**Hand-over note: diamond dicing blade for a glass-chip customer**

The customer parts glass and quartz plates into sensor covers on dicing saws. They want a second source for the consumable blade: a flat, hubless diamond ring that the saw's own flanges clamp. Expect 20,000 a year.

**The saw, which we can't change**
- The blade sits on a 40 mm shoulder that calls for an H7 bore.
- Two flat flanges, 50 mm outside, clamp it with about 600 N.
- The guard takes blades of 50 to 58 mm outside.
- The spindle works at 30,000 rpm and can be set to 35,000. The cut takes up to 300 W.

**The work**
- Plates are 0.5 to 0.7 mm thick, on tape. The cut goes right through and 0.1 mm into the tape.
- The flanges must stay 0.2 mm clear of the plate.
- The blade must still do all this after 0.8 mm of radial wear.
- Kerf is 0.14 mm at most, and edge chips are under 0.05 mm.
- Feed is at least 6 mm/s. Operators complain of rims that clog with glass powder in the deeper cuts, so water has to reach the cut for the blade's whole life.

**Safety and surroundings**
- Clamped, the blade needs a factor of two on strength at 35,000 rpm.
- It runs flooded with deionised water at 20 to 25 °C and 1 to 2 l/min, sometimes with surfactant or dissolved carbon dioxide. Nothing oily may reach the glass.

**Our side**
- The customer's price means a cost to make of under 15 dollars.
- We are a powder-metal shop. We have no electroforming bath, and we can't spare a person to set up each blade singly.

# The design

## What the cut and the spindle ask

The deepest cut is 0.7 + 0.1 = 0.8 mm. Adding 0.2 mm of flange clearance and 0.8 mm of wear, a new blade must stand at least 1.8 mm outside the flanges.

At 30,000 rpm, 300 W is a torque of 300 / 3,142 = 0.1 N m. With a friction coefficient of 0.15, the clamp carries at least 2 × 0.15 × 600 N × 0.020 m = 3.6 N m, even taken at the bore. Friction is enough to drive the blade. The bore stays plain, because a key notch would unbalance the ring and start cracks.

The serious load is the blade's own rotation at 35,000 rpm.

## How far the rim may stand out

For the same side force, a free rim bends with the cube of its length.

| Outside diameter | Exposure | Bending against 54 mm | Result |
|---|---|---|---|
| 53 mm | 1.5 mm | 0.4 times | Too short for the worn blade |
| **54 mm** | **2.0 mm** | **1** | **0.2 mm to spare** |
| 56 mm | 3.0 mm | 3.4 times | More reach than the work needs, and a rim that wanders |
| 58 mm | 4.0 mm | 8 times | Fits the guard, but far too limp |

I choose 54 mm. The rim then runs at π × 0.054 × 500 = 85 m/s.

## How thin it can be

I expect the kerf to be 0.01 to 0.02 mm wider than the blade, and I hold thickness within 0.005 mm.

- **0.12 mm** could cut 0.12 + 0.005 + 0.02 = 0.145 mm, which is over the limit.
- **0.08 mm** bends (0.10 / 0.08)³ = 2 times as much as 0.10 mm.
- **0.10 mm** cuts up to 0.125 mm and leaves 0.015 mm for wobble. I take this.

The rim is square across its thickness. A bevel would widen the top of the kerf as the blade goes deeper.

## Which bond holds the diamond

| Bond | For | Against |
|---|---|---|
| Resin | Cuts freely | Wears fastest and is the least stiff at 0.1 mm |
| Electroformed nickel | About twice as stiff as bronze | Needs a bath that we don't have |
| **Sintered bronze** | Suits our presses; wears slowly; conducts, so a wire can cut it | Less stiff than nickel |

The bond is 70% copper, 20% tin, 4% cobalt and 6% silicon carbide by mass. The high tin content makes it hard.

The diamond is 10 to 20 microns, well under the 50 micron chip limit. At concentration 50 it fills 12.5% of the volume. That is 102 mm³ × 0.125 × 3.52 mg/mm³ = 45 mg, or 0.22 carat a blade.

A plain core with a diamond rim would save grit, but it needs two powder fills and a joint in a sheet 0.1 mm thick. I run one mix through the whole ring. It takes one fill, and the ring has no joint to fail at speed.

## Keeping water in a deep cut

A plain rim is stronger, but it has no gaps to carry glass powder out of the kerf. I cut radial slots in the rim.

**Count.** At least half a slot's width should always be in the cutting arc, so the pitch must be shorter than the arc. For 0.5 mm plate the cut is 0.6 mm deep, and the arc from the surface to the bottom is 27 × arccos(1 − 0.6/27) = 5.7 mm.
- 28 slots have a pitch of 6.1 mm, which leaves moments with only the edges of slots in the arc.
- 32 slots have a pitch of 5.3 mm, with lands of 4.8 mm between them. They pass a point 16,000 times a second.

**Depth.** The slots are 1 mm deep. After 0.8 mm of wear 0.2 mm is left, still 0.49 mm wide. The roots stop 1 mm outside the flanges, so a solid band carries the lands.

**Width.** The slots are 0.5 mm wide with full round roots of 0.25 mm radius. A 0.35 mm slot is about the narrowest our wire can cut. Its smaller root would raise the peak stress by about 16%.

## Will it hold at 35,000 rpm?

Take the ring as free, with a density of 7,100 kg/m³ and a Poisson's ratio of 0.3.

- Hoop stress at the rim: 7,100 × 3,665² / 4 × (3.3 × 0.020² + 0.7 × 0.027²) = 44 MPa.
- Notch factor for a slot 1 mm deep with a 0.25 mm root: 1 + 2√(1/0.25) = 5.
- Peak at the roots: 5 × 44 = 220 MPa.

I assume that the bond bears about 300 MPa, so a free ring has a factor of only 1.4. The flanges must supply the rest. Their friction can hold 2 × 0.15 × 600 = 180 N radially. I estimate that about 105 N is needed to bring the roots down to 120 MPa, a factor of 2.5. A spin test must confirm this.

## From powder to a bare cutting edge

| Piece | Material | Process |
|---|---|---|
| Blade, 1 off | Sintered bronze with diamond throughout | Press, sinter under pressure, lap, wire-cut, grind the rim, etch |

1. **Press and sinter** a plain ring of 54.5 × 39.7 × 0.2 mm. It has one level, and the weighed charge sets its thickness. A feeder on the press weighs each charge and fills the die by itself, because by hand that would be 20,000 weighings a year. Sintering stays under 800 °C to spare the diamond, and closes the bond to about 98% density.
2. **Lap** 0.05 mm off each face before slotting. Equal stock on both sides helps the ring to stay flat. The faces can have no steps.
3. **Wire-cut the bore** in stacks of 50, then the rim and slots in one contour with the stack on an arbor. This needs through shapes only. A punch would need teeth 0.5 mm wide, which diamond would soon wear away. Stacking means 400 stacks to set up in a year instead of 20,000 single rings.
4. **Grind the rim** on the same arbor, so that it runs true to the bore.
5. **Etch** the bond back by 3 microns to bare the diamond. The stack shields the faces and the bore.
6. **Wash** in an ultrasonic bath, dry, and pack flat in a rigid case with a warning about the nut printed on the lid.

The blade gets no coating, which would bury the grit, and no oil.

## Nothing to buy in, little to fit

There are no bought parts and no factory assembly. The operator wipes both flanges, lays the ring over the shoulder, fits the front flange and tightens the nut. Then come dressing, setting the height, and a test cut to measure the kerf.

## Check against the brief

| Target | Verdict |
|---|---|
| 40 mm shoulder, H7 | Met: plain 40 mm bore, wire-cut to H7 |
| Outside 50 to 58 mm | Met: 54 mm |
| 0.8 mm cut with 0.2 mm clearance after 0.8 mm of wear | Met: 1.2 mm of exposure left, 1.0 mm needed |
| Drive at 300 W | Met: 3.6 N m of grip against 0.1 N m |
| Water reaches the cut for the whole life | To be tested: a slot always opens into the arc, new or worn, but it is only 0.2 mm deep at the end |
| Kerf up to 0.14 mm | To be tested; 0.125 mm expected at most |
| Chips under 0.05 mm, feed of 6 mm/s | To be tested |
| Factor of two at 35,000 rpm, clamped | To be tested; about 2.5 estimated |
| Deionised water, no oil | Bare metal without oil; bond to be tested in the customer's water |
| No blade set up singly | Met for cutting, grinding and etching, in stacks of 50; each blank still needs its own weighed charge, which the press's feeder weighs and fills by itself, and the feeder's price belongs in the cost of the blade |
| Under 15 dollars | Not costed; served by the single mix, the stacked cutting and the lack of a core |

Trade-offs that I accept:
- The blade relies on its flanges for its strength margin, so a loose nut is dangerous. The lid of each case warns the operator to run the blade only with the nut tightened to the saw maker's torque.
- Bronze is about half as stiff as nickel.
- Only about an eighth of the ring wears away in use, so most of the diamond never cuts.
- More than half of each blank is lost in lapping and cutting.
- The grit suits glass, quartz and ceramics. Silicon needs a finer one, but this customer cuts none.

design.py (build123d, millimetres) builds the pieces and their assembly, and ends with product, the parts list, where each made piece names the folder of its shop programs. Its other words: bodies: what moves as one, the first standing still; order: each copy with the way it comes from, and how far; show: about six seconds of the product at work; stands: false if it is held, hung or bolted down; spins: how it spins; part_of: the larger machine; yearly: how many are made in a year; spec: the ratings, loads, sizes and flows of such a product.

FILE: design.py
"""Hubless metal-bond diamond dicing blade, 54 x 40 x 0.1, with a slotted rim."""
from build123d import *


OUTSIDE_D = 54
BORE_D = 40  # ring blade standard, on the blade flange of a 2-inch dicing spindle
THICKNESS = 0.1

SLOT_COUNT = 32  # they carry water into the kerf and debris out
SLOT_WIDTH = 0.5
SLOT_DEPTH = 1
SLOT_START = 3.5  # degrees from +x to the first slot

RPM = 30000  # working speed, only when clamped between flanges of 50

# Diamond runs through the whole blade, graded for glass, quartz and ceramics
GRIT_MICRONS = [10, 20]
CONCENTRATION = 50
DIAMOND_SHARE = CONCENTRATION / 100 * 0.25  # of the volume: concentration 100 is a quarter
# A hard, pale bronze bond, since the shop can sinter but not electroform nickel
BOND = {"copper": 70, "tin": 20, "cobalt": 4, "silicon carbide": 6}  # per cent by mass
ABRASIVE = {"grit": "synthetic diamond", "microns": GRIT_MICRONS, "concentration": CONCENTRATION, "bond": BOND}
MATERIAL = "sintered bronze"


def make_blade():
    with BuildPart() as blade:
        with BuildSketch():
            Circle(OUTSIDE_D / 2)
            Circle(BORE_D / 2, mode=Mode.SUBTRACT)
            # Round-rooted slots, centred on the rim
            with PolarLocations(OUTSIDE_D / 2, SLOT_COUNT, SLOT_START):
                SlotOverall(2 * SLOT_DEPTH, SLOT_WIDTH, mode=Mode.SUBTRACT)
        # The rim grinds with its whole width, so its section is square
        extrude(amount=THICKNESS)
    return blade.part


if __name__ == "__main__":
    blade = make_blade()
    assembly = Compound(children=[
        Location((0, 0, 0)) * blade,  # Blade-1
    ])

product = {
    "name": "Metal-bond diamond dicing blade",
    "yearly": 20000,
    "part_of": "dicing saw",
    "stands": False,  # in use the saw's flanges clamp it and drive it by friction
    "pieces": {"Blade": {"folder": "blade", "material": MATERIAL, "finish": "#d9ceb5 bronze"}},
    "bodies": {"blade": ["Blade-1"]},
    "spins": {"axis": [0, 0, 1], "at": [0, 0, 0]},
    "order": [{"put": ["Blade-1"]}],
    "show": [{"move": {"spin": 720}, "seconds": 6, "steady": True}],
    "spec": {
        "size": [OUTSIDE_D, OUTSIDE_D, THICKNESS],
        "grams": 0.72,
        "abrasive": ABRASIVE,
        "mates": [["Blade-1", "ring blade"]],
        "rpm": RPM,
        "wetted": ["Blade-1"],
        "meets": ["deionised water"],
        "range_c": [20, 25],
    },
}
